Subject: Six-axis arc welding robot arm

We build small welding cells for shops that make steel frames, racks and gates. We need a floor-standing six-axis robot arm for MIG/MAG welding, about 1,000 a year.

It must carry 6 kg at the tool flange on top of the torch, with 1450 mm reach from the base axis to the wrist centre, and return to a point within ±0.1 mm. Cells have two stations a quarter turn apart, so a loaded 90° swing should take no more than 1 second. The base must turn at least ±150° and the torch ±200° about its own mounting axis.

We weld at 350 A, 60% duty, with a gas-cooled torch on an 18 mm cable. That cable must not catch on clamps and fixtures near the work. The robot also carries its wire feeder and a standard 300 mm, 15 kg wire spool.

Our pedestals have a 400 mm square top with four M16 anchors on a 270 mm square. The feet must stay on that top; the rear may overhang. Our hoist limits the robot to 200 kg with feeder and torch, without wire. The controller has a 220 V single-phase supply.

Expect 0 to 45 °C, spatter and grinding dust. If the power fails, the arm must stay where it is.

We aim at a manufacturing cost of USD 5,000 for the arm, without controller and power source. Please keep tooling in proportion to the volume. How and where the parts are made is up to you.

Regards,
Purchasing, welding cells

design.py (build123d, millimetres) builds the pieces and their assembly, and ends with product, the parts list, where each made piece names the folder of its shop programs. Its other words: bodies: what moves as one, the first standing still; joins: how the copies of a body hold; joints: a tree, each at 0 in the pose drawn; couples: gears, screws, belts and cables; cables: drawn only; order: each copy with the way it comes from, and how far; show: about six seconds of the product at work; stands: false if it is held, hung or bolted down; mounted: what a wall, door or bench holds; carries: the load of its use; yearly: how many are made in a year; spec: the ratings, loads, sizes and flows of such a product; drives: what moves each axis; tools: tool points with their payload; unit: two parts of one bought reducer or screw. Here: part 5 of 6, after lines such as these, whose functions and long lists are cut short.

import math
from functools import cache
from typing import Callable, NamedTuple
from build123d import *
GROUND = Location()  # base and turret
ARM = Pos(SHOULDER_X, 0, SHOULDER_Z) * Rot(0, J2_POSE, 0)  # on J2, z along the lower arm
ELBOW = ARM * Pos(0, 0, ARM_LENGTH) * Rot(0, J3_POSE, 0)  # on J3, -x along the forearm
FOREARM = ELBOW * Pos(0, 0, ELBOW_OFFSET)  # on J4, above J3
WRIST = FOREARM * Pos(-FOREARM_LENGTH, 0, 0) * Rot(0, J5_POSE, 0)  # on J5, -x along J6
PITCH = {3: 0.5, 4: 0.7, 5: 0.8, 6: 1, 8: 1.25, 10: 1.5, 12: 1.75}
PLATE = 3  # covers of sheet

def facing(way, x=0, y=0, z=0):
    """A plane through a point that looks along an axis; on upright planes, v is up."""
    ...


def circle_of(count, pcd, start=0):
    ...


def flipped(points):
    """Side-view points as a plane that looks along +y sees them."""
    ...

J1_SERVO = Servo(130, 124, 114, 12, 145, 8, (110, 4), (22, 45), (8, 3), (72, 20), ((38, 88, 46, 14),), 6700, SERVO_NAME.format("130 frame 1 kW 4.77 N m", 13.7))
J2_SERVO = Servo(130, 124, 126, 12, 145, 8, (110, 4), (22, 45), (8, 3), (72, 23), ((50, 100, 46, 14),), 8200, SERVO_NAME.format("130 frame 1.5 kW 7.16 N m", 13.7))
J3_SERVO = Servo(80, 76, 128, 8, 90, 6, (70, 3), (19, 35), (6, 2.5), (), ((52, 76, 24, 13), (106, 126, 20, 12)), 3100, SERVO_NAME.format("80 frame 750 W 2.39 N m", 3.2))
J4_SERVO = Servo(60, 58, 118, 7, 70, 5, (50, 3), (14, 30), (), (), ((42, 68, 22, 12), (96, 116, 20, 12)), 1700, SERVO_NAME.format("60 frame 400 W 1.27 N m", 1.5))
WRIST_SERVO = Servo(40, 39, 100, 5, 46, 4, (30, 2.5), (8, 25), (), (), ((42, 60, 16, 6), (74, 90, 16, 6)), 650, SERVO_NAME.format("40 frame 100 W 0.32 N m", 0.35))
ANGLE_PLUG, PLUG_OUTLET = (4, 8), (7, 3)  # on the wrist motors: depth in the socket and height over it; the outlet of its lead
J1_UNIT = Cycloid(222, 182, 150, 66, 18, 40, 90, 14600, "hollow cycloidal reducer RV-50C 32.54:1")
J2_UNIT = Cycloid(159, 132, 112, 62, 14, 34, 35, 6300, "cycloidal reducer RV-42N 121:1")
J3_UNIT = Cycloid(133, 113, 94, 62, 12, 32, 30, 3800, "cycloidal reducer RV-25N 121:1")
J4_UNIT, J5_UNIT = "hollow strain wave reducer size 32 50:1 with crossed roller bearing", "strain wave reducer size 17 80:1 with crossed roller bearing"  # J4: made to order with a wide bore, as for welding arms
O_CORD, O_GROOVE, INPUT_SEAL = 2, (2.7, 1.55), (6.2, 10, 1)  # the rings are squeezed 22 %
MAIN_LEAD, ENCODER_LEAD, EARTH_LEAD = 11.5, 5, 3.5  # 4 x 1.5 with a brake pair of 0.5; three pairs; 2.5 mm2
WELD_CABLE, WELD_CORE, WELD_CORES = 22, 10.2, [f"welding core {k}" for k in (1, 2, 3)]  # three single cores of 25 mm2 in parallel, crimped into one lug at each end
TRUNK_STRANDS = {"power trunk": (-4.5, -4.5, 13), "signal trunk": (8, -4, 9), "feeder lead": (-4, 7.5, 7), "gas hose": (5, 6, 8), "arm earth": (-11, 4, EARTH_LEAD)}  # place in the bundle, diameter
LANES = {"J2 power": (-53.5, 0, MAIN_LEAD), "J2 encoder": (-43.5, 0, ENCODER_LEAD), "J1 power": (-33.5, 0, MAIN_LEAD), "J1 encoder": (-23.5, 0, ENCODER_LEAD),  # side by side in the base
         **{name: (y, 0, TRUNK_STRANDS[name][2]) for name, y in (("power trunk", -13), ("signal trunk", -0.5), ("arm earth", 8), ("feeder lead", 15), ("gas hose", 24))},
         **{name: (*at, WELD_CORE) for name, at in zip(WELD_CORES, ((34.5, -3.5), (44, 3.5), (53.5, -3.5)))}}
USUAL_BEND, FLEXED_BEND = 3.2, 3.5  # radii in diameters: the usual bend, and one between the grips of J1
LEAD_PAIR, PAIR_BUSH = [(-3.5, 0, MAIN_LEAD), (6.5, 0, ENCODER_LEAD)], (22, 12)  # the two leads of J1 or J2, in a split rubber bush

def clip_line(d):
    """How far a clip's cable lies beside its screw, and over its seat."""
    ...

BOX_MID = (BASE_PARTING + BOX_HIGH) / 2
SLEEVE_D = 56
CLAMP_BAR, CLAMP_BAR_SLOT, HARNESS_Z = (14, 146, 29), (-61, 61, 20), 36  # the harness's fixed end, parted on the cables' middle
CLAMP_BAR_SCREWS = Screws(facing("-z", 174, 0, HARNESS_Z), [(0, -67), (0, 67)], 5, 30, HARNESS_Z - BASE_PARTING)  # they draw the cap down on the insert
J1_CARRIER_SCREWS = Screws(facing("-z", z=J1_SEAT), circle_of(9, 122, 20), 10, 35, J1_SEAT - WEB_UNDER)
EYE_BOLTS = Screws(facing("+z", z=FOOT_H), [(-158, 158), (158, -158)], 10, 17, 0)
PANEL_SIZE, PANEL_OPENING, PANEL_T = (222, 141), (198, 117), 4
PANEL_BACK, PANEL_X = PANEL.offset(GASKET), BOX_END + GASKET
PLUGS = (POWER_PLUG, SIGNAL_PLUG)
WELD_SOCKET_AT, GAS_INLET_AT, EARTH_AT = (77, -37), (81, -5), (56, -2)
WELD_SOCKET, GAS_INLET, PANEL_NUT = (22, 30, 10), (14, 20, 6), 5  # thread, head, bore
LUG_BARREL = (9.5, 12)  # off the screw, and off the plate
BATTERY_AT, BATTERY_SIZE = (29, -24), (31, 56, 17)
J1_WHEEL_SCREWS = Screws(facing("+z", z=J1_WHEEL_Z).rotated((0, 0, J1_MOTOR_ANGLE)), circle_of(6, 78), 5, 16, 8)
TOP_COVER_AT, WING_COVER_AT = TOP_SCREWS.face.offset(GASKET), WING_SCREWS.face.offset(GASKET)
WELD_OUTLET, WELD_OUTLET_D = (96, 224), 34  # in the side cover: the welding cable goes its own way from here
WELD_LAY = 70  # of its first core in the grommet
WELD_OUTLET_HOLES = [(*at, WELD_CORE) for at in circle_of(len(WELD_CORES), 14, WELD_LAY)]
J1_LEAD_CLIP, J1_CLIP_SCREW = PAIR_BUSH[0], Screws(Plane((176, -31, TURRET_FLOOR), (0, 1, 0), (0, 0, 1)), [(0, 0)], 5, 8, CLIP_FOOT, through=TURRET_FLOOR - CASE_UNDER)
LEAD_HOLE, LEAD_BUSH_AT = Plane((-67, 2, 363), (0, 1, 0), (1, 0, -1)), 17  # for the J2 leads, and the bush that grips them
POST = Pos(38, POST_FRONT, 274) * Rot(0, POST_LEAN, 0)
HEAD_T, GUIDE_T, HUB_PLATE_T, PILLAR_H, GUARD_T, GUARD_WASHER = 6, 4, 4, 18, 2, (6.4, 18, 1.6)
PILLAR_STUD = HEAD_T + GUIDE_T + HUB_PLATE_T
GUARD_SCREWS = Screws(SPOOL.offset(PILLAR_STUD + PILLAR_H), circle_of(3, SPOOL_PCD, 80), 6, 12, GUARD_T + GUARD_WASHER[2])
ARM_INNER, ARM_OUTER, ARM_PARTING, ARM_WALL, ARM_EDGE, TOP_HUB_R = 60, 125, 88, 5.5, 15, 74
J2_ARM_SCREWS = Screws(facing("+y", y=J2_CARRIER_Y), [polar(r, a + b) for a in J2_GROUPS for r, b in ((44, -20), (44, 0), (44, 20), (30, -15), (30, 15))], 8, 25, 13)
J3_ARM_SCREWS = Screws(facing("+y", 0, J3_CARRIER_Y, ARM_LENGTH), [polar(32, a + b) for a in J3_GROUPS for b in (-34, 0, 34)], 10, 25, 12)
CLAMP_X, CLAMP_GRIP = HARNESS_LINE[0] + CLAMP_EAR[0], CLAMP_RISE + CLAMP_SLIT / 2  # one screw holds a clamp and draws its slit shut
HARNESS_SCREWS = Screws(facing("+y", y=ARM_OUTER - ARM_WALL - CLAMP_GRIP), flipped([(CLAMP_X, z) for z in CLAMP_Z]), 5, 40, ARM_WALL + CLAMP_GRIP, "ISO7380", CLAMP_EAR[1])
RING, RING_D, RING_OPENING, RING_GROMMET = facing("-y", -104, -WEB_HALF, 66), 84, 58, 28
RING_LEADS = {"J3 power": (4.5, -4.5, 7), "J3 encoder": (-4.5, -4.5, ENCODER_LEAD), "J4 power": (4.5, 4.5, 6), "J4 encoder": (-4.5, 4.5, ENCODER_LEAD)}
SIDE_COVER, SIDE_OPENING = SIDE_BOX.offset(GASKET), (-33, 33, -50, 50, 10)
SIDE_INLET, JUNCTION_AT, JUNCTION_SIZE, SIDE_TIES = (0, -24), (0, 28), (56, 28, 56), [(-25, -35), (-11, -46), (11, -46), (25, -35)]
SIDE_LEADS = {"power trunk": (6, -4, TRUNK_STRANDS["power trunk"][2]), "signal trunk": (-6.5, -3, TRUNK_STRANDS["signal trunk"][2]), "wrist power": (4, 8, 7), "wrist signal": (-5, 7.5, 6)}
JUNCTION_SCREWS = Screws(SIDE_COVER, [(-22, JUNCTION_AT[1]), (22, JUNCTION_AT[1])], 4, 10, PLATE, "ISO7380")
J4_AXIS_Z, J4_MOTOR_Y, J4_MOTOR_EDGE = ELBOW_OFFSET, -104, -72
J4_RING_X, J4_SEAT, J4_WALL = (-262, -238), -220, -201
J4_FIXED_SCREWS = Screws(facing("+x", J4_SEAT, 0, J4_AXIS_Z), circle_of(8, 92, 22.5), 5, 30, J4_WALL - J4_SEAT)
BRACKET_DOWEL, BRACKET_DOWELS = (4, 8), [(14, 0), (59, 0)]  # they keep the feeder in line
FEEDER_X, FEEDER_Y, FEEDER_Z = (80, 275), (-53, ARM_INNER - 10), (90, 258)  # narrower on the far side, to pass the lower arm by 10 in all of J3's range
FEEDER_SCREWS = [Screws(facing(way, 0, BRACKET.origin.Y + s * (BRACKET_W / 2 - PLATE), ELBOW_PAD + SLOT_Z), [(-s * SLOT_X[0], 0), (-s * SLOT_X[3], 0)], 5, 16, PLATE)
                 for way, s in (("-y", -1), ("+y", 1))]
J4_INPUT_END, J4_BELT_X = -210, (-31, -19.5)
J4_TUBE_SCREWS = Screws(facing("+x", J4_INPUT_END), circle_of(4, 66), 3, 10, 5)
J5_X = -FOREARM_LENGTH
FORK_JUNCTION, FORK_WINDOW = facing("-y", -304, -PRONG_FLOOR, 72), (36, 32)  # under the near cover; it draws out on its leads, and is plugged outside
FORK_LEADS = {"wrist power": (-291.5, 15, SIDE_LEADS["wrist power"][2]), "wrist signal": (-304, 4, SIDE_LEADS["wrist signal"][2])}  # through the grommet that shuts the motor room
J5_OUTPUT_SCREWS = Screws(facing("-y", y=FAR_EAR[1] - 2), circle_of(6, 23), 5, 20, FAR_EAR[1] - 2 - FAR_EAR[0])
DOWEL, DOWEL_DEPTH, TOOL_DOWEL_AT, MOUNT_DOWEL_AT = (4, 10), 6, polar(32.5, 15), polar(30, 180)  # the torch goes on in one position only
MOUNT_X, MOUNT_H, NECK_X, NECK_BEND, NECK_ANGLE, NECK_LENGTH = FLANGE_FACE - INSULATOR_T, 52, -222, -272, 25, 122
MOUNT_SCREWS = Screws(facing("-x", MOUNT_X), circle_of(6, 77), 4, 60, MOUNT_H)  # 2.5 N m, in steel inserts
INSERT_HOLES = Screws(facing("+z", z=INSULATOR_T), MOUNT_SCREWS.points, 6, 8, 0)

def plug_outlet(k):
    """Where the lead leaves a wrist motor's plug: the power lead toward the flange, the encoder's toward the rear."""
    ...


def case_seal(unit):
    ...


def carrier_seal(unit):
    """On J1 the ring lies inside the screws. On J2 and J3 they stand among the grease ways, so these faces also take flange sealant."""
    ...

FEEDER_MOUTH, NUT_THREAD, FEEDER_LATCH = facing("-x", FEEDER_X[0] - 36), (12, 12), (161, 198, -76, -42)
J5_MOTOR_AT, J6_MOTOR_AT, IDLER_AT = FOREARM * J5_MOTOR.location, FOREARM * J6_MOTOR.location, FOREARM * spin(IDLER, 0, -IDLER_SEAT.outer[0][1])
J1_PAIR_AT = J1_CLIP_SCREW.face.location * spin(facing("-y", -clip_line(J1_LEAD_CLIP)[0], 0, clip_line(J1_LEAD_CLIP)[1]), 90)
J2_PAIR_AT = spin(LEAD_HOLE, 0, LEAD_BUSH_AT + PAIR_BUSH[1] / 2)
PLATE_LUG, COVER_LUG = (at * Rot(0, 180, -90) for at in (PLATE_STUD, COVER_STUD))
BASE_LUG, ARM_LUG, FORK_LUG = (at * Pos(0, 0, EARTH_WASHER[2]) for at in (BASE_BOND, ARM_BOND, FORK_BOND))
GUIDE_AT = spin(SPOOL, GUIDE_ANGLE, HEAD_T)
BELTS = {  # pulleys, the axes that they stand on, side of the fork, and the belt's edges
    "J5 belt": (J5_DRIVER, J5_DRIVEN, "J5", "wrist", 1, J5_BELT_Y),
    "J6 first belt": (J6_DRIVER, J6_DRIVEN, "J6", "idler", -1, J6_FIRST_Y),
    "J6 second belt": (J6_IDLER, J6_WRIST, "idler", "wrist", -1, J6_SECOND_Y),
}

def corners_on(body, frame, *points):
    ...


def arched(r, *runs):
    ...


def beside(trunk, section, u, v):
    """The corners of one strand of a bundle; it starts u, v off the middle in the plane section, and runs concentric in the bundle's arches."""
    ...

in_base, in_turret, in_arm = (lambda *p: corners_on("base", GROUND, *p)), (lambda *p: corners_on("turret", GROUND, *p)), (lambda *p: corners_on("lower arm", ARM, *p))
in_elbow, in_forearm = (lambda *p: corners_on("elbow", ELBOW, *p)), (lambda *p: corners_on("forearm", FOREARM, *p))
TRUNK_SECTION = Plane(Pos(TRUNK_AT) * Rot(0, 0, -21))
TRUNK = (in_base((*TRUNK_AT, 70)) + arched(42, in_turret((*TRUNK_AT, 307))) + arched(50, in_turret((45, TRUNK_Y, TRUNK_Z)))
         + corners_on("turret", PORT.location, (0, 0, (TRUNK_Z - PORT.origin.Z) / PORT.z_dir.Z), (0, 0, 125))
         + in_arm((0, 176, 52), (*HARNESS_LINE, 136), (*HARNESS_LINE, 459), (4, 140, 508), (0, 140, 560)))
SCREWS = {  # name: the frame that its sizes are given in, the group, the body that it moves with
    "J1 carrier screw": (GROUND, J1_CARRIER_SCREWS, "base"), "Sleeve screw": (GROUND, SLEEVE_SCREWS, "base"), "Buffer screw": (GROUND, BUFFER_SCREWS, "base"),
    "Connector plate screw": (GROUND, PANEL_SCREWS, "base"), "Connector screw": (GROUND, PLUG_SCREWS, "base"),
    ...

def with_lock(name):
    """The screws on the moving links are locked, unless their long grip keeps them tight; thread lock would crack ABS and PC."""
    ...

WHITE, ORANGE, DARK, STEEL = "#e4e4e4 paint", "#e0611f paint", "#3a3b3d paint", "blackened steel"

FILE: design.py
MADE = {  # name: material, finish
    "Base": ("ductile iron", ORANGE), "Turret": ("ductile iron", WHITE), "Lower arm": ("ductile iron", WHITE),
    "Elbow housing": ("aluminium A356", WHITE), "Forearm": ("aluminium A356", WHITE), "Wrist body": ("aluminium A356", WHITE),
    "Near forearm cover": ("ABS", "#e0611f plastic"), "Far forearm cover": ("ABS", "#e0611f plastic"),
    "Connector plate": ("mild steel S235", ORANGE), "Turret top cover": ("aluminium 5052-H32", ORANGE), "Turret side cover": ("aluminium 5052-H32", ORANGE),
    "Elbow ring": ("aluminium 5052-H32", ORANGE), "Elbow side cover": ("aluminium 5052-H32", ORANGE), "J4 belt cover": ("aluminium 5052-H32", ORANGE), "Wrist cap": ("aluminium 5052-H32", WHITE),
    "Motor plate": ("aluminium 6061-T6", "aluminium"), "Feeder bracket": ("mild steel S235", DARK), "Spool post": ("mild steel S235", DARK), "Spool head": ("mild steel S235", DARK),
    "Guide arm": ("mild steel S235", DARK), "Guide gusset": ("mild steel S235", DARK), "Hub plate": ("mild steel S235", DARK), "Post plate": ("mild steel S235", DARK),
    "Guard disc": ("PC", "clear"), "Guard band": ("PC", "clear"), "Battery board": ("FR4", "green plastic"), "Cable sleeve": ("steel C45", STEEL),
    "J1 centre gear": ("case-hardening steel 16MnCr5", "steel"), "J1 pinion": ("case-hardening steel 16MnCr5", "steel"),
    "J6 pinion shaft": ("case-hardening steel 16MnCr5", "steel"), "J6 ring gear": ("case-hardening steel 16MnCr5", "steel"),
    "J4 drive tube": ("aluminium 7075-T6", "aluminium"), "Guide tube": ("phenolic laminate", "black plastic"), "Guide collar": ("aluminium 6061-T6", "aluminium"),
    **{name: ("aluminium 6061-T6", "aluminium") for name in ("J4 motor pulley", "J4 tube pulley", "J5 motor pulley", "J5 reducer pulley", "J6 motor pulley", "J6 wrist pulley", "Intermediate seat")},
    "Intermediate shaft": ("aluminium 7075-T6", "aluminium"), "Short spacer": ("free-cutting steel 11SMnPb30", STEEL), "Long spacer": ("free-cutting steel 11SMnPb30", STEEL),
    "Trunnion": ("steel C45", STEEL), "Cross shaft": ("alloy steel 42CrMo4", STEEL), "Tool flange": ("alloy steel 42CrMo4", STEEL),
    "Bearing clamp ring": ("aluminium 6061-T6", WHITE), "Insulating flange": ("phenolic laminate", "black plastic"),
    "J4 nut bar": ("mild steel S235", "zinc steel"), "Forearm wear bush": ("acetal (POM)", "white plastic"), "Wrist wear bush": ("acetal (POM)", "black plastic"),
    "Sleeve guard": ("acetal (POM)", "white plastic"), "Pinion sleeve": ("alloy steel 42CrMo4", STEEL), "Journal sleeve": ("alloy steel 42CrMo4", STEEL), "Bearing plug": ("aluminium 6061-T6", "aluminium"),
    **{name: ("aluminium 6061-T6", "aluminium") for name in ("Small pulley flange", "J5 pulley flange", "J6 pulley flange", "J4 tube shroud")},
    **{f"{name} gasket": ("rubber NBR", "black rubber") for name in ("Connector", "Turret top", "Turret side", "Elbow ring", "Elbow side", "J4 belt", "Wrist cap")},
    "Forearm gasket": ("foam", "black rubber"),
}


def thread(plane, points, d, depth, male=False):
    return [{"male": male, "d": d, "pitch": PITCH.get(d, 1.5), "from": list(plane.from_local_coords((*p, 0))), "to": list(plane.from_local_coords((*p, -depth)))} for p in points]


def threads_of(group, plane):
    return thread(plane, group.points, group.d, group.tap_depth)


def bought(name, finish, material, grams=None, threads=None):
    return {"bought": name, "finish": finish, "material": material, **({"grams": round(grams)} if grams else {}), **({"threads": threads} if threads else {})}


SERVO_PARTS = {"housing": ("#262628 paint", "aluminium", 0.45), "stator": ("copper", "steel", 0.21), "rotor": ("steel", "steel", 0.2), "brake": (STEEL, "steel", 0.12), "encoder": ("green plastic", "plastic", 0.02)}
SERVOS = {"J1": J1_SERVO, "J2": J2_SERVO, "J3": J3_SERVO, "J4": J4_SERVO, "Wrist": WRIST_SERVO}
UNITS = {"J1": (J1_UNIT, J1_CARRIER_SCREWS), "J2": (J2_UNIT, J2_ARM_SCREWS), "J3": (J3_UNIT, J3_ARM_SCREWS)}
FEEDER, TORCH, VALVE_NAME = "four-roll MIG/MAG feed unit 24 V 60 W", "350 A gas-cooled robot torch with collision mount and 24 V switch", "gas solenoid valve 24 V 4 W"
pieces = {name: {"folder": name.lower().replace(" ", "_"), "material": material, "finish": finish} for name, (material, finish) in MADE.items()}
pieces |= {with_lock(name): {"bought": f"{group.kind} M{group.d}x{group.length}", "finish": STEEL} for name, (_, group, _) in SCREWS.items()}
pieces |= {f"{axis} motor {part}": bought(servo.name, finish, material, share * servo.grams, thread(Plane.XY.offset(servo.shaft[1]), [(0, 0)], 6, 14) if part == "rotor" and servo.key else None)
           for axis, servo in SERVOS.items() for part, (finish, material, share) in SERVO_PARTS.items()}
for axis, (unit, bolts) in UNITS.items():
    pieces[f"{axis} reducer case"] = bought(unit.name, "steel", "steel", 0.4 * unit.grams)
    pieces[f"{axis} reducer carrier"] = bought(unit.name, "steel", "steel", 0.55 * unit.grams, threads_of(bolts, Plane.XY.offset(unit.length)))
    pieces[f"{axis} reducer input"] = bought(unit.name, "steel", "steel", 0.05 * unit.grams, threads_of(J1_WHEEL_SCREWS, facing("-z", z=-3)) if unit is J1_UNIT else None)
    pieces[f"{axis} case O ring"] = {"bought": f"ORING {int(case_seal(unit)[0] - O_CORD)}x{O_CORD}", "material": "rubber NBR"}
    pieces[f"{axis} carrier O ring"] = {"bought": f"ORING {carrier_seal(unit)[0] - O_CORD}x{O_CORD}", "material": "rubber NBR"}
pieces |= {
    "J4 reducer case": bought(J4_UNIT, "steel", "steel", 1500, threads_of(J4_FIXED_SCREWS, Plane.XY.offset(J4_SEAT))),
    "J4 reducer output": bought(J4_UNIT, "steel", "steel", 900),
    "J4 wave generator": bought(J4_UNIT, "steel", "steel", 500, thread(Plane.XY.offset(J4_INPUT_END), J4_TUBE_SCREWS.points, 3, 8)),
    "J5 reducer case": bought(J5_UNIT, "steel", "steel", 400),
    "J5 reducer output": bought(J5_UNIT, "steel", "steel", 220, threads_of(J5_OUTPUT_SCREWS, facing("-z", z=J5_OUTPUT_SCREWS.face.origin.Y))),
    "J5 wave generator": bought(J5_UNIT, "steel", "steel", 70),
    **{f"{name} {side} ring": bought(size, "steel", "steel") for side in ("inner", "outer") for name, size in (
        ("J4 bearing", "ball bearing 6811-2RS 55x72x9"), ("J5 bearing", "ball bearing 6810-2RS 50x65x7"), ("J6 bearing", "crossed roller bearing RB6013UU 60x90x13"))},
    **{f"{name} bearing {side} ring": bought(size, "steel", "steel") for side in ("inner", "outer") for name, size in (
        ("Shaft", "ball bearing 688-2RS C3 8x16x5"), ("Gear", "ball bearing 698-2RS C3 8x19x6"), ("End", "ball bearing 6800-2RS C3 10x19x5"))},
    "Bracket dowel": {"bought": f"ISO2338 {BRACKET_DOWEL[0]}x{BRACKET_DOWEL[1]}"}, "Insulator washer": bought("heavy washer DIN 7349 4.3x12x1.6", "zinc steel", "steel"),
    **{f"Wrist {use} plug": bought(f"keyed angle plug, {poles} poles, with latch", "black plastic", "PA6", 4) for use, poles in (("power", 6), ("encoder", 7))},
    "Tool dowel": {"bought": f"ISO2338 {DOWEL[0]}x{DOWEL[1]}"}, "Insulating cap": bought("nylon press-in cap for a 12.5 counterbore, 3 high", "black plastic", "PA6"),
    "Thread insert": bought("steel thread insert M4 in M6, 8 long", "zinc steel", "steel", None,
                            [t for d, male in ((INSERT_HOLES.d, True), (MOUNT_SCREWS.d, False)) for t in thread(Plane.XY.offset(INSERT_HOLES.length), [(0, 0)], d, INSERT_HOLES.length, male)]),
    "Mitre gear": bought("hardened mitre gear module 1.25, 20 teeth, D bore 8, lapped as a pair", "steel", "steel"),
    "Gear washer": bought("heavy washer DIN 7349 3.2x9x1", "zinc steel", "steel"), "Intermediate washer": bought("heavy washer DIN 7349 4.3x12x1.6", "zinc steel", "steel"),
    "Standoff": {"bought": "STANDOFF M3x8"}, "Earth nut": {"bought": "ISO4032 M6"},
    "Earth washer": bought("serrated lock washer DIN 6798 6.4x11x0.7", "zinc steel", "steel"), "Earth lug": bought("ring terminal M6, 90 degrees, 2.5 mm2", "tinned copper", "copper"),
    "Sleeve O ring": {"bought": f"ORING {SLEEVE_D}x{O_CORD}", "material": "rubber NBR"}, "J1 motor O ring": {"bought": f"ORING {J1_SERVO.spigot[0]}x{O_CORD}", "material": "rubber NBR"},
    "Input screw seal": bought("sealing washer DIN 7603 6x10x1", "copper", "copper"), "Mitre shim": bought("shim 8x11x0.5, chosen in steps of 0.02", "steel", "steel"),
    "Guard pillar": bought("hexagon pillar M6x18 with a 14 stud", STEEL, "steel", None,
                           thread(Plane.XY, [(0, 0)], GUARD_SCREWS.d, PILLAR_STUD, True) + thread(Plane.XY.offset(PILLAR_H), [(0, 0)], GUARD_SCREWS.d, GUARD_SCREWS.tap_depth)),
    "Harness clamp": bought("slit cable clamp 35 with an M5 ear", "aluminium", "aluminium", None, thread(facing("+y", CLAMP_X, HARNESS_SCREWS.face.origin.Y), [(0, 0)], HARNESS_SCREWS.d, HARNESS_SCREWS.through)),
    "Harness clamp bar": bought("lower half of a split cable clamp frame 146 long", "aluminium", "aluminium"),
    "Clamp bar cap": bought("upper half of a split cable clamp frame 146 long, tapped M5", "aluminium", "aluminium", None, threads_of(CLAMP_BAR_SCREWS, facing("-z"))),
    **{name: bought(f"rubber-lined cable clip DIN 3016, {d} x 12", "zinc steel", "steel", 8) for name, d in (("J1 lead clip", J1_LEAD_CLIP), ("Welding cable clip", WELD_CABLE))},
    "Guard washer": bought("large washer DIN 9021 6.4x18x1.6", "zinc steel", "steel"),
    **{name: bought(f"toothed belt HTD {size}", "black rubber", "rubber CR") for name, size in (
        ("J4 belt", "405-5M-12"), ("J5 belt", "807-3M-9"), ("J6 first belt", "261-3M-6"), ("J6 second belt", "615-5M-9"))},
    **{name: bought(size, "black rubber", "rubber NBR") for name, size in (
        ("J1 lip seal", "shaft seal 56x72x8"), ("J2 lip seal", "shaft seal 35x47x5"), ("J3 lip seal", "shaft seal 30x42x5"), ("J6 lip seal", "shaft seal 45x52x4"),
        ("Cross shaft lip seal", "shaft seal 10x19x7"), ("Base edge strip", "edge protection strip 2 mm, 280 long"), ("Welding cable grommet", "split strain-relief grommet for a 34 hole, three cables"),
        ("Forearm grommet", "split cable entry grommet 26 x 48 for two cables"), ("J2 lead bush", "split strain-relief bush for a 22 hole, two cables"), ("Ring grommet", "split grommet for a 28 hole, four cables"),
        ("Side grommet", "split strain-relief grommet for a 34 hole, four cables"), ("Port grommet", "split slide-in cable entry grommet 52, five cables"), ("Blanking plug", "blind grommet for a 4.5 hole"),
        ("Clamp bar insert", "split clamp insert 122 x 20 for twelve cables"), ("Turret harness insert", "split clamp insert 35 for five cables"), ("Arm harness insert", "split clamp insert 35 for four cables"),
        ("J1 lead insert", "split clamp insert 22 for two cables"), ("Welding socket boot", "insulating boot for a 50-70 panel socket"))},
    "Eye bolt": bought("lifting eye bolt DIN 580 M10", "zinc steel", "steel", 110, thread(Plane.XY, [(0, 0)], EYE_BOLTS.d, EYE_BOLTS.length, True)),
    **{f"{axis} stop buffer": bought("polyurethane stop buffer on steel core 64x24x14", "black plastic", "steel", 90) for axis in ("J1", "J2")},
    "J3 stop buffer": bought("polyurethane stop buffer on steel core 30x14", "black plastic", "steel", 35),
    "Base power connector": bought("heavy-duty connector 16B, keyed, 6 x 40 A, 16 x 16 A, 8 x 10 A and earth, 400 V", "grey paint", "aluminium", 280),
    "Base signal connector": bought("heavy-duty connector 10B, keyed, 42 x 10 A 250 V", "grey paint", "aluminium", 190),
    "Forearm junction": bought("keyed connector block with cable clamp, 24 x 5 A 250 V", "grey plastic", "plastic", 30),
    "Welding socket": bought("welding panel socket 50-70, 400 A, insulated, keyed", "black plastic", "brass", 90, thread(Plane.XY, [(0, 0)], WELD_SOCKET[0], PANEL_T + 12, True)),
    "Gas inlet": bought("bulkhead gas coupling", "brass", "brass", 35, thread(Plane.XY, [(0, 0)], GAS_INLET[0], PANEL_T + 12, True)),
    **{f"{name} nut": bought(f"panel nut M{d}x1.5", "brass", "brass", None, thread(Plane.XY.offset(PANEL_NUT), [(0, 0)], d, PANEL_NUT)) for name, (d, *_) in (("Welding socket", WELD_SOCKET), ("Gas inlet", GAS_INLET))},
    "Encoder battery": bought("lithium primary battery pack 2 x ER14505 3.6 V 4.8 Ah with fuse", "blue plastic", "plastic", 55),
    "Elbow junction": bought("keyed multi-pole connector block, 24 x 16 A and 24 x 5 A", "grey plastic", "plastic", 60, thread(facing("-z"), [(-22, 0), (22, 0)], 4, JUNCTION_SCREWS.tap_depth)),
    "Feeder case": bought(FEEDER, "#e0611f plastic", "plastic", 1060), "Feeder window": bought(FEEDER, "#55565a plastic", "plastic", 30), "Feeder latch": bought(FEEDER, "black plastic", "plastic", 10),
    "Feeder outlet": bought(FEEDER, "brass", "brass", 200, thread(FEEDER_MOUTH, [(0, 0)], NUT_THREAD[0], NUT_THREAD[1] + 2)),
    "Torch cable plug": bought("power pin of the torch cable, M12", "black plastic", "brass", 60, thread(FEEDER_MOUTH, [(0, 0)], *NUT_THREAD, True)), "Feeder roll drive": bought(FEEDER, "steel", "steel", 2400),
    "Feeder foot": bought(FEEDER, "black plastic", "PA6-GF30", 240, [t for group in FEEDER_SCREWS for t in threads_of(group, Plane(Pos(0, 0, -J4_AXIS_Z) * group.face.location))]),

    "Gas valve body": bought(VALVE_NAME, "black plastic", "brass", 90), "Gas valve coil": bought(VALVE_NAME, "brass", "brass", 110), "Gas valve nipple": bought(VALVE_NAME, "brass", "brass", 12),
    "Collision mount": bought(TORCH, "chrome", "aluminium", 1000), "Mount bellows": bought(TORCH, "black plastic", "plastic", 8), "Neck clamp": bought(TORCH, "brass", "brass", 100),
    "Torch neck": bought(TORCH, "black plastic", "copper", 150), "Contact tip": bought(TORCH, "brass", "copper", 70), "Gas nozzle": bought(TORCH, "chrome", "copper", 80),
}


def each(*names, copy=1):
    return [f"{name}-{copy}" for name in names]


def several(name, count):
    return [f"{name}-{k + 1}" for k in range(count)]


def motor(axis, copy=1, parts=tuple(SERVO_PARTS)):
    return each(*(f"{axis} motor {part}" for part in parts), copy=copy)


STILL = ("housing", "stator", "brake", "encoder")
FEEDER_PARTS = each("Feeder case", "Feeder window", "Feeder latch", "Feeder outlet", "Feeder roll drive", "Feeder foot") + each("Feeder window", "Feeder latch", copy=2)
VALVE_PARTS = each("Gas valve body", "Gas valve coil", "Gas valve nipple")
TORCH_PARTS = each("Collision mount", "Mount bellows", "Neck clamp", "Torch neck", "Contact tip", "Gas nozzle")
inner_rings, outer_rings = (several(f"Shaft bearing {side} ring", 2) + several(f"Gear bearing {side} ring", 3) + each(f"End bearing {side} ring") for side in ("inner", "outer"))
bodies = {
    "base": each("Base"),
    "turret": each("Turret", "J1 reducer case", "J1 case O ring", "J1 lip seal", "J1 motor O ring", "Turret top cover", "Turret side cover", "Welding cable grommet", "Port grommet", "Spool post", "Post plate", "Spool head",
                   "Guide arm", "Guide gusset", "Hub plate", "Guard disc", "Guard band", "J2 lip seal", "J2 reducer case", "J2 case O ring", "J1 lead clip", "J2 lead bush", "J2 stop buffer",
                   "J1 lead insert", "Turret harness insert", "Turret top gasket", "Turret side gasket")
    + ["Harness clamp-3"] + several("Guard pillar", 3) + several("Guard washer", 3) + motor("J1", 1, STILL) + motor("J2", 1, STILL),
    "J1 centre gear": each("J1 centre gear", "J1 reducer input"),
    "J1 rotor": each("J1 motor rotor", "J1 pinion"),
    "J2 rotor": each("J2 motor rotor", "J2 reducer input", "Input screw seal"),
    "lower arm": each("Lower arm", "J2 reducer carrier", "J2 carrier O ring", "J3 reducer carrier", "J3 carrier O ring") + several("Harness clamp", 2) + several("Welding cable clip", 2)
    + several("Arm harness insert", 2) + each("Earth washer", "Earth lug", copy=3),
    "elbow": each("Elbow housing", "J3 reducer case", "J3 case O ring", "J3 lip seal", "Elbow ring", "Ring grommet", "Elbow side cover", "Side grommet", "Elbow junction", "J4 belt", "J4 bearing outer ring",
                  "J4 reducer case", "J4 belt cover", "Guide collar", "Guide tube", "Feeder bracket", "Torch cable plug", "J3 stop buffer") + several("J4 nut bar", 2)
    + each("Elbow ring gasket", "Elbow side gasket", "J4 belt gasket", "J4 tube shroud") + several("Blanking plug", 7) + several("Bracket dowel", 2) + each("Earth washer", "Earth lug", copy=4) + ["Earth nut-2"]
    + FEEDER_PARTS + VALVE_PARTS + motor("J3", 1, STILL) + motor("J4", 1, STILL),
    "J3 rotor": each("J3 motor rotor", "J3 reducer input") + ["Input screw seal-2"],
    "J4 tube": each("J4 drive tube", "J4 wave generator", "J4 tube pulley", "J4 bearing inner ring"),
    "J4 rotor": each("J4 motor rotor", "J4 motor pulley"),
    "forearm": each("Forearm", "Forearm wear bush", "Forearm grommet", "Forearm junction", "J4 reducer output", "Near forearm cover", "Far forearm cover", "J5 reducer case", "J5 bearing outer ring", "Intermediate seat", *BELTS)
    + several("Forearm gasket", 2) + several("Wrist power plug", 2) + several("Wrist encoder plug", 2) + each("Earth washer", "Earth lug", copy=5)
    + several("Motor plate", 2) + motor("Wrist", 1, STILL) + motor("Wrist", 2, STILL) + outer_rings[:2],
    "J5 input": each("J5 wave generator", "J5 reducer pulley", "J5 pulley flange"),
    "J5 rotor": each("Wrist motor rotor", "J5 motor pulley", "Small pulley flange"),
    "J6 rotor": ["Wrist motor rotor-2", "J6 motor pulley-1"],
    "J6 intermediate": each("Intermediate shaft", "Intermediate washer", "Short spacer") + ["Small pulley flange-2"] + inner_rings[:2],
    "wrist": each("Wrist body", "J5 reducer output", "J5 bearing inner ring", "Trunnion", "Wrist cap", "Bearing plug", "Pinion sleeve", "J6 lip seal", "J6 bearing outer ring", "Bearing clamp ring",
                  "Wrist cap gasket", "Cross shaft lip seal") + outer_rings[2:],
    "J6 cross shaft": each("Cross shaft", "Journal sleeve", "J6 wrist pulley", "J6 pulley flange", "Mitre gear", "Mitre shim", "Gear washer") + ["Short spacer-2", inner_rings[2], inner_rings[5]],
    "J6 pinion": each("J6 pinion shaft", "Long spacer") + each("Mitre gear", "Mitre shim", "Gear washer", copy=2) + inner_rings[3:5],
    "flange": each("Tool flange", "Wrist wear bush", "J6 ring gear", "J6 bearing inner ring", "Insulating flange") + TORCH_PARTS
    + several("Tool dowel", 2) + several("Thread insert", 6) + several("Insulator washer", 6) + several("Insulating cap", 6),
}
for name, (_, group, body) in SCREWS.items():
    bodies[body] += several(with_lock(name), len(group.points))


def point(frame, *at):
    return [round(v, 3) for v in (frame * Pos(*at)).position]


def way(frame, *along):
    return [round(v, 6) for v in (frame * Pos(*along)).position - frame.position]


def hinge(name, on_body, moves, frame, limits=None):
    return {"name": name, "type": "hinge", "on": on_body, "moves": moves, "at": point(frame, 0, 0, 0), "axis": way(frame, 0, 0, 1), **({"range": limits} if limits else {})}


def put(copies, frame=None, along=(0, 0, 1), travel=0, **more):
    return {"put": copies, **({"from": way(frame, *along), "travel": travel} if frame else {}), **more}


def drive_in(*names, room=12):
    return [put(several(with_lock(name), len(group.points)), frame * group.face.location, travel=group.length + room) for name in names for frame, group, _ in [SCREWS[name]]]


def aside(name, *steps):
    return {"group": name, "steps": list(steps)}


def reducer(axis):
    return aside(f"{axis} reducer", put(each(f"{axis} reducer case", f"{axis} reducer carrier", f"{axis} reducer input")),
                 put(each(f"{axis} case O ring"), in_place="opened"), put(each(f"{axis} carrier O ring"), in_place="opened"))


def flanged(pulley, rim, side):
    return aside(pulley, put(each(pulley)), put([rim], FOREARM, side, 15))


def shaft_bearing(k):
    return [inner_rings[k], outer_rings[k]]


UP, DOWN, NEAR, FAR, FORE, AFT = (0, 0, 1), (0, 0, -1), (0, -1, 0), (0, 1, 0), (-1, 0, 0), (1, 0, 0)
order = [  # the belts are slipped over their pulleys, and the harness is drawn in before the covers go on
    put(each("Base")), put(each("Base edge strip"), GROUND, AFT, 150), put(several("Eye bolt", 2), GROUND, UP, 30), put(each("J1 stop buffer"), GROUND, UP, 30), *drive_in("Buffer screw"),
    *[put(each(part), path=[[0, 0, rise], [115, 0, 0]]) for part, rise in (("Harness clamp bar", 20), ("Clamp bar insert", 20), ("Clamp bar cap", 20))], *drive_in("Clamp bar screw", "J1 drain plug"),
    put(["Earth washer-2"], GROUND, AFT, 115), put(["Earth lug-2"], GROUND, AFT, 115), *drive_in("Base earth screw", room=105),
    reducer("J1"),
    aside("turret", put(each("Turret")), put(each("J1 lip seal"), GROUND, DOWN, 70),
          aside("J1 gearing", put(["@J1 reducer"]), put(each("J1 centre gear"), GROUND, UP, 20), *drive_in("J1 gear screw")),
          put(["@J1 gearing"], GROUND, DOWN, 60), *drive_in("J1 case screw", "J1 stop screw")),
    put(["@turret"], GROUND, UP, 120), *drive_in("J1 carrier screw"), put(each("Sleeve O ring"), GROUND, DOWN, 60), put(each("Cable sleeve"), GROUND, DOWN, 200), *drive_in("Sleeve screw"),
    put(each("Sleeve guard"), path=[[0, 0, 40], [100, 0, 0], [0, 0, 120]]),
    aside("J1 clip", put(each("J1 lead clip")), put(each("J1 lead insert"), GROUND, AFT, 20)), put(["@J1 clip"], path=[[0, 0, 5], [0, 10, 0], [0, 0, 150]]), *drive_in("J1 clip screw", room=140),
    put(each("J2 lead bush"), path=[way(LEAD_HOLE.location, 0, 0, -50), [0, -100, 0]]), put(each("J2 stop buffer"), GROUND, FAR, 20), *drive_in("J2 buffer screw"),
    aside("J1 motor", put(motor("J1")), put(each("J1 pinion"), GROUND, DOWN, 50), *drive_in("J1 pinion set screw")),
    put(each("J1 motor O ring"), GROUND, UP, 150), put(["@J1 motor"], GROUND, UP, 200), *drive_in("J1 motor screw", "J1 grease plug"),
    put(each("J2 lip seal"), GROUND, FAR, 30), reducer("J2"), put(["@J2 reducer"], GROUND, FAR, 40), *drive_in("J2 case screw"),
    put(motor("J2"), GROUND, NEAR, 150), *drive_in("J2 motor screw"), put(each("Input screw seal"), GROUND, FAR, 30), *drive_in("J2 input screw"),
    put(each("Lower arm"), GROUND, FAR, 170), *drive_in("J2 carrier screw", "J2 grease plug", "J2 drain plug"),
    *[aside(f"arm clamp {k}", put([f"Harness clamp-{k}"]), put([f"Arm harness insert-{k}"], ARM, UP, 20)) for k in (1, 2)],
    *[put([f"@arm clamp {k}"], path=[way(ARM, -10, -3, 0), way(ARM, 0, 0, along), way(ARM, 0, 70, 0)]) for k, along in ((1, -58), (2, 55))], *drive_in("Harness clamp screw"),
    put(["Earth washer-3"], ARM, FAR, 30), put(["Earth lug-3"], ARM, FAR, 30), *drive_in("Arm earth screw", room=25), put(several("Welding cable clip", 2), ARM, FAR, 15), *drive_in("Cable clip screw"),
    reducer("J3"),
    aside("elbow", put(each("Elbow housing")), put(each("J3 stop buffer"), ELBOW, FAR, 70), *drive_in("J3 buffer screw", "J3 drain plug"),
          put(each("J4 tube shroud"), ELBOW, AFT, 200), put(several("Bracket dowel", 2), ELBOW, UP, 12),
          put(each("J3 lip seal"), ELBOW, FAR, 50), put(["@J3 reducer"], ELBOW, FAR, 60), *drive_in("J3 case screw"),
          put(motor("J3"), ELBOW, NEAR, 100), *drive_in("J3 motor screw"), put(["Input screw seal-2"], ELBOW, FAR, 40), *drive_in("J3 input screw")),
    put(["@elbow"], ELBOW, NEAR, 60), *drive_in("J3 carrier screw", "J3 grease plug", "Accessory screw"),
    aside("J4 gearing", put(each("J4 reducer case", "J4 reducer output", "J4 wave generator")), put(each("J4 drive tube"), FOREARM, AFT, 20), *drive_in("J4 tube screw")),
    aside("forearm", put(each("Forearm")), put(each("Forearm grommet"), path=[way(FOREARM, 0, 0, -12), way(FOREARM, -130, 0, 0)]), put(each("Forearm wear bush"), FOREARM, AFT, 25),
          put(["@J4 gearing"], FOREARM, AFT, 20), *drive_in("J4 output screw")),
    put(["@forearm"], FOREARM, FORE, 260), *drive_in("J4 case screw"),
    put(each("J4 bearing inner ring", "J4 bearing outer ring"), FOREARM, AFT, 50), put(each("J4 tube pulley"), FOREARM, AFT, 45), *drive_in("J4 tube set screw", "Access plug"),
    aside("J4 motor", put(motor("J4")), put(each("J4 motor pulley"), FOREARM, AFT, 30), *drive_in("J4 motor set screw")),
    put(several("J4 nut bar", 2), ELBOW, AFT, 35), put(["@J4 motor"], path=[way(ELBOW, -36, 0, 0), way(ELBOW, 0, -80, 0)]), *drive_in("J4 motor screw", room=120), put(each("J4 belt"), in_place="threaded"),
    put(each("J4 belt gasket"), ELBOW, AFT, 20), put(each("J4 belt cover"), ELBOW, AFT, 20), *drive_in("J4 cover screw"),
    aside("guide", put(each("Guide collar")), put(each("Guide tube"), ELBOW, FORE, 20)), put(["@guide"], ELBOW, AFT, 290), *drive_in("Collar screw"),
    put(each("J5 bearing inner ring", "J5 bearing outer ring"), FOREARM, NEAR, 25),
    put(each("Wrist body"), WRIST, FORE, 110), put(each("J5 reducer case", "J5 reducer output", "J5 wave generator"), FOREARM, FAR, 60), *drive_in("J5 case screw", "J5 output screw"),
    aside("plug", put(each("Bearing plug")), put(shaft_bearing(5), WRIST, NEAR, 15)), put(["@plug"], path=[way(WRIST, 0, 12, 0), way(WRIST, 0, 0, -90)]), *drive_in("Bearing plug screw", room=40),
    aside("flange", put(each("Tool flange")), put(["Tool dowel-1"], WRIST, FORE, 15), put(each("J6 bearing inner ring", "J6 bearing outer ring"), WRIST, AFT, 40), put(each("J6 ring gear"), WRIST, AFT, 30), *drive_in("Ring gear screw")),
    put(each("J6 lip seal"), WRIST, FORE, 35), put(["@flange"], WRIST, FORE, 45), put(each("Bearing clamp ring"), WRIST, FORE, 25), *drive_in("Clamp ring screw"),
    aside("pinion", put(each("Pinion sleeve")), put(shaft_bearing(4), WRIST, AFT, 50), put(each("Long spacer"), WRIST, AFT, 45), put(shaft_bearing(3), WRIST, AFT, 15), put(each("J6 pinion shaft"), WRIST, FORE, 65)),
    put(["@pinion"], WRIST, AFT, 120), *drive_in("Pinion sleeve set screw"), put(["Mitre shim-2"], WRIST, AFT, 60),
    put(["Mitre gear-2"], WRIST, AFT, 60), put(["Gear washer-2"], WRIST, AFT, 45), *drive_in("Pinion shaft screw"),
    put(each("Wrist cap gasket"), WRIST, AFT, 15), put(each("Wrist cap"), WRIST, AFT, 15), *drive_in("Wrist cap screw"),
    aside("trunnion", put(each("Trunnion")), put(shaft_bearing(2), WRIST, FAR, 25), put(each("Cross shaft"), WRIST, NEAR, 70), put(["Short spacer-2"], WRIST, FAR, 60),
          put(each("Cross shaft lip seal"), WRIST, FAR, 60), put(each("Mitre shim"), WRIST, FAR, 50),
          put(each("Mitre gear"), WRIST, FAR, 50), put(each("Journal sleeve"), WRIST, FAR, 35), put(each("Gear washer"), WRIST, FAR, 10), *drive_in("Cross shaft screw")),
    put(["@trunnion"], WRIST, NEAR, 80), *drive_in("Trunnion screw", "Mitre grease plug", "Mitre drain plug", "J6 grease plug", "J6 drain plug"),
    flanged("J6 wrist pulley", "J6 pulley flange-1", FAR), put(["@J6 wrist pulley"], WRIST, NEAR, 20), *drive_in("J6 wrist pulley screw"),
    flanged("J5 reducer pulley", "J5 pulley flange-1", FAR), put(["@J5 reducer pulley"], FOREARM, FAR, 20), *drive_in("J5 input set screw"),
    flanged("J5 motor pulley", "Small pulley flange-1", NEAR), flanged("Intermediate shaft", "Small pulley flange-2", NEAR),
    aside("J5 motor", put(motor("Wrist", 1)), put(["Motor plate-1"], FOREARM, FAR, 35), *drive_in("J5 motor screw"), put(["@J5 motor pulley"], FOREARM, FAR, 30), *drive_in("J5 motor set screw"),
          put(each("Wrist power plug", "Wrist encoder plug"), J5_MOTOR_AT, AFT, 15)),
    put(["@J5 motor"], FOREARM, FAR, 135), *drive_in("J5 plate screw"), put(each("J5 belt"), in_place="threaded"),
    aside("intermediate", put(each("Intermediate seat")), put(shaft_bearing(0), FOREARM, FAR, 15), put(["Short spacer-1"], FOREARM, NEAR, 20), put(shaft_bearing(1), FOREARM, NEAR, 15),
          put(["@Intermediate shaft"], FOREARM, NEAR, 25), put(each("Intermediate washer"), FOREARM, FAR, 10), *drive_in("Intermediate shaft screw")),
    put(["@intermediate"], FOREARM, NEAR, 50), *drive_in("Seat screw"),
    aside("J6 motor", put(motor("Wrist", 2)), put(["Motor plate-2"], FOREARM, NEAR, 35), *drive_in("J6 motor screw"), put(each("J6 motor pulley"), FOREARM, NEAR, 30), *drive_in("J6 motor set screw"),
          put(each("Wrist power plug", "Wrist encoder plug", copy=2), J6_MOTOR_AT, AFT, 15)),
    put(["@J6 motor"], FOREARM, NEAR, 135), *drive_in("J6 plate screw"), put(each("J6 first belt"), in_place="threaded"), put(each("J6 second belt"), in_place="threaded"),
    put(each("Forearm junction"), FOREARM, NEAR, 60), *drive_in("Forearm junction screw", room=25),
    put(["Earth washer-5"], FOREARM, NEAR, 30), put(["Earth lug-5"], FOREARM, NEAR, 30), *drive_in("Forearm earth screw", room=25),
    put(["Forearm gasket-1"], FOREARM, NEAR, 20), put(["Forearm gasket-2"], FOREARM, FAR, 20),
    put(each("Near forearm cover"), FOREARM, NEAR, 20), put(each("Far forearm cover"), FOREARM, FAR, 20), *drive_in("Near cover screw", "Far cover screw"),
    aside("ring", put(each("Elbow ring")), put(each("Ring grommet") + several("Blanking plug", 3), ELBOW, NEAR, 15)),
    put(each("Elbow ring gasket"), ELBOW, NEAR, 20), put(["@ring"], ELBOW, NEAR, 20), *drive_in("Ring screw"),
    aside("elbow cover", put(each("Elbow side cover")), put(each("Side grommet") + several("Blanking plug", 7)[3:], ELBOW, FAR, 15),
          put(["Earth washer-4"], ELBOW, FAR, 10), *drive_in("Cover earth screw"), put(["Earth lug-4"], ELBOW, NEAR, 15), put(["Earth nut-2"], ELBOW, NEAR, 15),
          put(each("Elbow junction"), ELBOW, NEAR, 15), *drive_in("Junction screw")),
    put(each("Elbow side gasket"), ELBOW, FAR, 20), put(["@elbow cover"], ELBOW, FAR, 70), *drive_in("Elbow cover screw"),
    aside("turret clamp", put(["Harness clamp-3"]), put(each("Turret harness insert"), GROUND, AFT, 20)),
    aside("side cover", put(each("Turret side cover")), put(each("Welding cable grommet"), GROUND, FAR, 15), put(["@turret clamp"], GROUND, NEAR, 15), *drive_in("Trunk clamp screw")),
    put(each("Port grommet"), GROUND, FAR, 65), put(each("Turret side gasket"), GROUND, FAR, 20), put(["@side cover"], GROUND, FAR, 60),
    put(each("Turret top gasket"), GROUND, UP, 20), put(each("Turret top cover"), GROUND, UP, 20), *drive_in("Side cover screw", "Top cover screw"),
    aside("connector plate", put(each("Connector plate")), put(several("Standoff", 4), GROUND, AFT, 15),
          put(each("Welding socket", "Gas inlet"), GROUND, AFT, 30), put(each("Welding socket nut", "Gas inlet nut"), GROUND, FORE, 25), put(each("Welding socket boot"), GROUND, FORE, 25),
          put(each("Earth washer"), GROUND, AFT, 10), *drive_in("Earth screw"), put(each("Earth lug"), GROUND, FORE, 15), put(each("Earth nut"), GROUND, FORE, 15),
          put(each("Base power connector", "Base signal connector"), GROUND, AFT, 30), *drive_in("Connector screw"),
          put(each("Battery board"), GROUND, FORE, 15), *drive_in("Board screw"), put(each("Encoder battery"), GROUND, FORE, 20), *drive_in("Battery screw")),
    put(each("Connector gasket"), GROUND, AFT, 20), put(["@connector plate"], GROUND, AFT, 35), *drive_in("Connector plate screw"),
    put(each("Feeder bracket"), path=[way(ELBOW, 0, 0, 4), way(ELBOW, 120, 0, 0)]), *drive_in("Bracket screw"), put(VALVE_PARTS, ELBOW, UP, 220), *drive_in("Valve screw"),
    aside("feeder", put(FEEDER_PARTS), put(each("Torch cable plug"), ELBOW, FORE, 20)), put(["@feeder"], ELBOW, UP, 120), *drive_in("Near feeder screw", "Far feeder screw"),
    aside("post", put(each("Spool post")), put(each("Post plate"), POST, DOWN, 70), put(each("Spool head"), GROUND, NEAR, 70)), put(["@post"], GROUND, NEAR, 40), *drive_in("Post screw"),
    aside("guide arm", put(each("Guide arm")), put(each("Guide gusset"), GUIDE_AT, (-1, 0, 1), 30)), put(["@guide arm"], GROUND, NEAR, 20), put(each("Hub plate"), GROUND, NEAR, 20), put(several("Guard pillar", 3), GROUND, NEAR, 20),
    aside("guard", put(each("Guard disc")), put(each("Guard band"), GROUND, NEAR, 20)), put(["@guard"], GROUND, NEAR, 130),
    put(several("Guard washer", 3), GROUND, NEAR, 120), *drive_in("Guard screw", room=90),
    aside("insulator", put(each("Insulating flange")), put(several("Thread insert", 6) + ["Tool dowel-2"], WRIST, FORE, 15)),
    put(each("Wrist wear bush"), WRIST, FORE, 50), put(["@insulator"], WRIST, FORE, 20), put(several("Insulator washer", 6), WRIST, FORE, 15), *drive_in("Insulator screw"), put(several("Insulating cap", 6), WRIST, FORE, 12),
    put(TORCH_PARTS, WRIST, FORE, 20), *drive_in("Mount screw", room=70),
]

# ---------------------------------------------------------------- cables
def cable(d, finish, *runs):
    """A cable along straight runs, with a bend at each of their corners."""
    path = [corner for run in runs for corner in run]
    legs = [(b.at - a.at).normalized() for a, b in zip(path, path[1:])]
    through = [(path[0].body, path[0].at, legs[0])]
    for (body, here, r), a, b in zip(path[1:], legs, legs[1:]):
        cut_back = (r or USUAL_BEND * d) * math.tan(math.radians(a.get_angle(b)) / 2)
        through += [(body, here - a * cut_back, a), (body, here + b * cut_back, b)] if r or cut_back > 2 else [(body, here, (a + b).normalized())]
    through.append((path[-1].body, path[-1].at, legs[-1]))
    return {"d": d, "finish": finish, "through": [[body, [round(c, 2) for c in at], [round(c, 4) for c in along]] for body, at, along in through]}


POWER_PINS, SIGNAL_PINS = [(PANEL_X + PANEL_T - 16, plug.at[0], BOX_MID + plug.at[1]) for plug in PLUGS]
WELD_PIN, GAS_PIN = [(PANEL_X - 12, y, BOX_MID + z) for y, z in (WELD_SOCKET_AT, GAS_INLET_AT)]
LEAD_BLACK, LEAD_ORANGE, LEAD_GREEN, LEAD_BLUE, LEAD_EARTH = "black rubber", "#d9661c plastic", "#2f6b3a plastic", "#2a58a8 plastic", "#b8c400 plastic"
WELD_LINE = (CLAMP_X + clip_line(WELD_CABLE)[0], ARM_OUTER + clip_line(WELD_CABLE)[1])
JUNCTION_UNDER = SIDE_COVER.origin.Z + JUNCTION_AT[1] - JUNCTION_SIZE[1] / 2
SLEEVE_PLACES = {"J2 power": (-9.5, -13.5), "J2 encoder": (-18.5, -6.5), "J1 power": (3, -12.5), "J1 encoder": (15, -12.5), **dict(zip(WELD_CORES, ((13.5, -4), (14.5, 8.5), (6, 16)))),
                 **{name: tuple(TRUNK_SECTION.from_local_coords((u, v, 0)))[:2] for name, (u, v, _) in TRUNK_STRANDS.items()}}
UNDER_THE_WEB = {  # where each line comes down behind the window, and its height under the sleeve
    "J2 power": ((71, -48, 8), 7), "J2 encoder": ((75, -33, 4), 4), "J1 power": ((65, -29, 16), 8), "J1 encoder": ((74, -20, 30), 26),
    "power trunk": ((68, -16, 11), 4), "signal trunk": ((63, -7, 23), 18), "arm earth": ((72, -8, 5), 3), "feeder lead": ((74, 9, 5), 5), "gas hose": ((68, 18, 11), 15),
    **dict(zip(WELD_CORES, (((76, 28, 22), 22), ((52, 48, 12), 16), ((57, 64, 9), 4))))}
UNDER_THE_ROOF = {  # the height of each line's corner over the sleeve, and the further corners of its free arch; the J2 leads make a full loop in the upright
    "J1 power": (304, (80, -59, 297)), "J1 encoder": (287, (40, -32, 287), (70, -43, 213)),
    "J2 power": (302, (-124, -44, 302), (-124, -1.5, 215), (-35, -1.5, 215)), "J2 encoder": (303, (-100, -25, 303), (-100, 8.5, 230), (-38, 8.5, 230)),
    **dict(zip(WELD_CORES, ((290, (34, 72, 311)), (299, (38, 90, 280)), (298, (43, 92, 259)))))}
STAGGER = dict(zip(WELD_CORES, (4, -2, -4)))  # so much sooner each core bends behind the socket, to stay beside the others
WELD_OUTLET_AT = WING_COVER_AT.location * Pos(*flipped([WELD_OUTLET]))
WELD_RUN = arched(50, corners_on("turret", WELD_OUTLET_AT, (0, 0, 0), (0, 0, 60)), in_turret((0, 300, 360), (-110, 280, 420)),
                  in_arm((10, 210, 40), (*WELD_LINE, 190), (*WELD_LINE, 410), (50, 172, 520)), in_elbow((22, 172, 150), (25, 34, 150), (FEEDER_X[0], 34, 150)))
TORSION, UNSHEATHED = "rated for +-450 degrees of torsion in 0.5 m", "in a braid with no common sheath between the grips of J1"
LEAD_KINDS = {  # what the harness maker takes for the lines through J1; the cores in a braid are drawn as one line
    **dict.fromkeys(("J1 power", "J2 power", "power trunk"), f"fine-stranded ETFE robot cores up to 2.6 across, {UNSHEATHED}"), "signal trunk": f"four spiral-screened robot leads 3.5 across, {UNSHEATHED}",
    **dict.fromkeys(("J1 encoder", "J2 encoder"), "spiral-screened PUR robot cable"), "feeder lead": "PUR robot cable", "gas hose": "soft PU tube", "arm earth": "fine-stranded ETFE robot core",
    **dict.fromkeys(WELD_CORES, "rope-laid PUR robot single core 25 mm2")}


def shifted(at, dy, dz=0):
    return at[0], at[1] + dy, at[2] + dz


def up_the_sleeve(name, start):
    """From the back of the connector plate in an even S to the clamp bar, through the drum's window and under the web, to the foot of the sleeve."""
    (x, y, z), (lane, rise, d), (dip, low), bar = start, LANES[name], UNDER_THE_WEB[name], CLAMP_BAR_SCREWS.face.origin.X + CLAMP_BAR[0] / 2
    level, sooner = HARNESS_Z + rise, STAGGER.get(name, 0)
    run = min((math.dist(start, (bar, lane, level)) ** 2 / (x - bar)) / 4, (x - bar) / 2)
    return in_base(start, (x - run + sooner, y, z), (bar + run + sooner, lane, level)) + arched(FLEXED_BEND * d, in_base((128, lane, level), dip, (*SLEEVE_PLACES[name], low)))


def from_the_base(name, finish, start, *runs):
    return {"name": f"{name}: {LEAD_KINDS[name]}, {TORSION}", **cable(LANES[name][2], finish, up_the_sleeve(name, start), *runs)}


def on_its_own(name, finish, start, to_grip, *runs):
    """Straight up the J1 axis to the turret's roof, and in a free arch to the corner before its grip."""
    top, *arch = UNDER_THE_ROOF[name]
    return from_the_base(name, finish, start, arched(FLEXED_BEND * LANES[name][2], in_turret((*SLEEVE_PLACES[name], top), *arch), to_grip), *runs)


def in_the_trunk(name, finish, start, *runs, corners=len(TRUNK)):
    return from_the_base(name, finish, start, beside(TRUNK, TRUNK_SECTION, *TRUNK_STRANDS[name][:2])[1:corners], *runs)


def welding_core(k, inside):
    """One of the three cores, from the socket to the feeder; its last corner in the turret lies so far inside the side cover."""
    at_socket, in_bundle = (circle_of(len(WELD_CORES), WELD_CABLE - WELD_CORE, lay) for lay in (-30, WELD_LAY))
    to_grip, beyond = (through("turret", WELD_OUTLET_AT, WELD_OUTLET_HOLES[k], h) for h in (-inside, 8))
    return on_its_own(WELD_CORES[k], LEAD_BLACK, shifted(WELD_PIN, *at_socket[::-1][k]), to_grip, beyond, beside(WELD_RUN, WING_COVER_AT, *in_bundle[k])[1:])


def through(body, frame, lead, *heights):
    """Points on the axis of one hole of a bush or grommet."""
    return corners_on(body, frame, *[(*lead[:2], h) for h in heights])


def barrel_of(body, lug, *outs):
    """The mouth of an earth lug's barrel, or points so far beyond it."""
    return through(body, lug, (LUG_BARREL[0], 0), *[LUG_BARREL[1] + out for out in outs])


def at_junction(name, y, outside):
    """From a corner outside the elbow's side grommet, through it and up into the junction."""
    x, _, z = SIDE_COVER.from_local_coords((SIDE_INLET[0] + SIDE_LEADS[name][0], SIDE_INLET[1] + SIDE_LEADS[name][1], 0))
    return in_elbow((x, outside, z), (x, y, z), (x, y, JUNCTION_UNDER))


def to_the_wrist(name, finish, z, top):
    """From the elbow's junction out through the side cover, in a free loop to the back of the guide tube, and through it and the grommet to the forearm's junction."""
    (x, y, d), at = FORK_LEADS[name], J4_AXIS_Z + z
    return cable(d, finish, at_junction(name, 76, 132 + z)[::-1], in_elbow((-60, 130, at), (20, 100, at), (20, y, at), (-30, y, at)), in_forearm((-250, y, z), (x, y, z), (x, y, top), (x, -40, top)))


def off_the_plug(motor_at, k, reach):
    return through("forearm", motor_at * plug_outlet(k).location, (0, 0), PLUG_OUTLET[1], reach)


# Supply, all from the controller cabinet and the welding source, through the connector plate:
#   motors: six servo drivers on a 310 V link from 220 V single phase, behind the cabinet's 20 A breaker. Power connector: J1 6 A and J2 8 A (18 and 24 A peak) on its six 40 A contacts and cores of 1.5 mm2;
#     J3 4 A (12 A peak) on 0.75 mm2, J4 2.8 A on 0.5, J5 and J6 1 A each on 0.25, all on twelve of its 16 A contacts
#   brakes: 24 V, 3.2 A in all, one output of each driver, six pairs on the other twelve contacts and in the motors' power leads; the stop circuit in the cabinet opens the link's contactor and the brake outputs
#   encoders: 5 V, 0.15 A each, serial pair to each driver, 24 poles of the signal connector's 42. Backup 3.6 V, 0.4 mA, from the battery through the battery board
#   feeder motor 24 V 2.5 A, gas valve 24 V 0.17 A, collision switch 24 V 0.1 A (in the stop circuit), 6 more poles: feeder lead, valve lead and the torch cable's cores
#   welding current: 350 A at 60 % duty on 3 x 25 mm2, welding socket to feeder to torch, in free air from the turret on; it returns through the work, and the feeder's foot and the insulating flange keep it off the arm
#   earth: the power connector's frame to the studs of the connector plate, the base and the lower arm; the power trunks' earth cores, at the two junctions, to the studs of the elbow's side cover
#     and the forearm, and to J3 to J6; turret and elbow through their motors' earth cores and bare flanges; no motor lead enters the wrist
# J1 and J2 have leads of their own. J3 to J6 share a power trunk and a signal trunk as far as the junction in the elbow, and J5 and J6 another two as far as that in the forearm.
# All are torsion cables, each gripped in a hole of its own, only far from its joint, and laid with 30 of slack (the welding cable's loops with 80, the leads of the two junctions with 100).
# Between the base's clamp bar and their grips in the turret the leads are greased and nowhere tied together; their arches under the roof sink as J1 winds the bundle up.
cables = [
    on_its_own("J1 power", LEAD_ORANGE, shifted(POWER_PINS, 4), through("turret", J1_PAIR_AT, LEAD_PAIR[0], -118),  # with the brake pair
               through("turret", J1_PAIR_AT, LEAD_PAIR[0], 46), in_turret((222, -42, 262), (123.5, -42, 262))),
    on_its_own("J1 encoder", LEAD_GREEN, shifted(SIGNAL_PINS, 6), through("turret", J1_PAIR_AT, LEAD_PAIR[1], -50),
               through("turret", J1_PAIR_AT, LEAD_PAIR[1], 30), in_turret((206, -42, 236), (123.5, -42, 236))),
    on_its_own("J2 power", LEAD_ORANGE, shifted(POWER_PINS, -18), through("turret", J2_PAIR_AT, LEAD_PAIR[0], 22),  # with the brake pair
               through("turret", J2_PAIR_AT, LEAD_PAIR[0], -42), in_turret((-91, -54, 470), (-99, -66, 519), (-142, -66, 519))),
    on_its_own("J2 encoder", LEAD_GREEN, shifted(SIGNAL_PINS, -14), through("turret", J2_PAIR_AT, LEAD_PAIR[1], 18),
               through("turret", J2_PAIR_AT, LEAD_PAIR[1], -42), in_turret((-91, -32, 470), (-101, -44, 519), (-142, -44, 519))),
    in_the_trunk("power trunk", LEAD_ORANGE, shifted(POWER_PINS, 24), in_elbow((8, 166, 40), (-70, 166, 80)), at_junction("power trunk", 55, 160)),
    in_the_trunk("signal trunk", LEAD_GREEN, shifted(SIGNAL_PINS, 22, -13), in_elbow((-50, 151, 60)), at_junction("signal trunk", 58, 142)),
    in_the_trunk("feeder lead", LEAD_BLACK, shifted(SIGNAL_PINS, 24, 0), in_elbow((8, 130, 131), (8, 44, 131), (45, 40, 112), (FEEDER_X[0], 40, 112))),
    in_the_trunk("gas hose", LEAD_BLUE, GAS_PIN, in_elbow((-6, 138, 119), (-2, 42, 119), (25, 8, 84))),
    in_the_trunk("arm earth", LEAD_EARTH, shifted(POWER_PINS, 36, 0), in_arm((-10, 164, 52)), barrel_of("lower arm", ARM_LUG, 25, 0), corners=5),
    *[welding_core(k, inside) for k, inside in enumerate((21, 26, 26))],
    cable(6, LEAD_BLUE, in_elbow((25, -42, 84), (25, -66, 84), (42, -66, 118), (50, -36, 146), (FEEDER_X[0], -36, 146))),  # valve to feeder
    cable(4, LEAD_BLACK, in_elbow((FEEDER_X[0], -5, 116), (39, -5, 116))),  # valve lead
    *[cable(d, finish, in_elbow((-123 + u, 54 - v, JUNCTION_UNDER), (-123 + u, 54 - v, 122 + v / 2)), through("elbow", ELBOW * RING.location, (u, v), -40 + v / 2, 30), in_elbow(*end))
      for (u, v, d), finish, end in zip(RING_LEADS.values(), (LEAD_ORANGE, LEAD_GREEN) * 2, (
          [(-80, -59, 0), (-51, -59, 0)], [(-92, -111, 0), (-50, -111, 0)],  # J3 power and brake; J3 encoder
          [(-107, J4_MOTOR_Y, 112), (-107, J4_MOTOR_Y, 149)], [(-158, J4_MOTOR_Y, 112), (-158, J4_MOTOR_Y, 149)]))],  # J4 power and brake; J4 encoder
    to_the_wrist("wrist power", LEAD_ORANGE, 0, 66),
    to_the_wrist("wrist signal", LEAD_GREEN, 14.5, 62),

    cable(4.5, LEAD_ORANGE, off_the_plug(J5_MOTOR_AT, 0, 19), in_forearm((-309, 44, 104), (-309, -50, 104), (-309, -50, 86))),  # J5 power and brake
    cable(4, LEAD_GREEN, off_the_plug(J5_MOTOR_AT, 1, 17)),  # J5 encoder
    cable(4.5, LEAD_ORANGE, off_the_plug(J6_MOTOR_AT, 0, 21), in_forearm((-409.5, -46, 47), (-356, -46, 47), (-336, -46, 66), (-320, -46, 66))),  # J6 power and brake
    cable(4, LEAD_GREEN, off_the_plug(J6_MOTOR_AT, 1, 17), in_forearm((-405, 40, 103), (-355, 40, 103), (-355, -46, 103), (-340, -46, 80), (-320, -46, 80))),  # J6 encoder
    cable(18, LEAD_BLACK, corners_on("elbow", FOREARM, (FEEDER_X[0] - 58, 0, 0), (-30, 0, 0)), in_forearm((-300, 0, 0), (J5_X, 0, 0)), corners_on("flange", WRIST, (MOUNT_X - 30, 0, 0))),  # torch cable
    *[cable(1.6, finish, in_base((PANEL_X - BATTERY_SIZE[2], BATTERY_AT[0] + 4 * side, 86), (240, BATTERY_AT[0] + 4 * side, 86), (240, 30 + side, 106), (251, 30 + side, 106)))  # battery to board, plus and minus
      for finish, side in (("#b02020 plastic", 1.25), (LEAD_BLACK, -1.25))],
    cable(4, LEAD_GREEN, in_base((251, 52, 134), (228, 52, 134), (228, -30, 128), (SIGNAL_PINS[0], -30, 128))),  # board to the signal connector
    cable(EARTH_LEAD, LEAD_EARTH, in_base((POWER_PINS[0], -9, 73), (242, -9, 73)), barrel_of("base", PLATE_LUG, 15, 0)),  # earth of the plate
    cable(EARTH_LEAD, LEAD_EARTH, in_base((POWER_PINS[0], -30, 73), (227, -32, 73)), barrel_of("base", BASE_LUG, 20, 0)),  # earth of the base
    cable(EARTH_LEAD, LEAD_EARTH, in_elbow((-167, 74, JUNCTION_UNDER)), barrel_of("elbow", COVER_LUG, 14.8, 0)),  # earth of the elbow's side cover
    cable(EARTH_LEAD, LEAD_EARTH, through("forearm", FOREARM * FORK_JUNCTION.location, (-12, -10), PLATE, 24), barrel_of("forearm", FORK_LUG, 12, 0)),  # earth of the forearm
]

product = {
    "name": "Six-axis arc welding robot arm",
    "yearly": 1000,
    "pieces": pieces,
    "bodies": bodies,
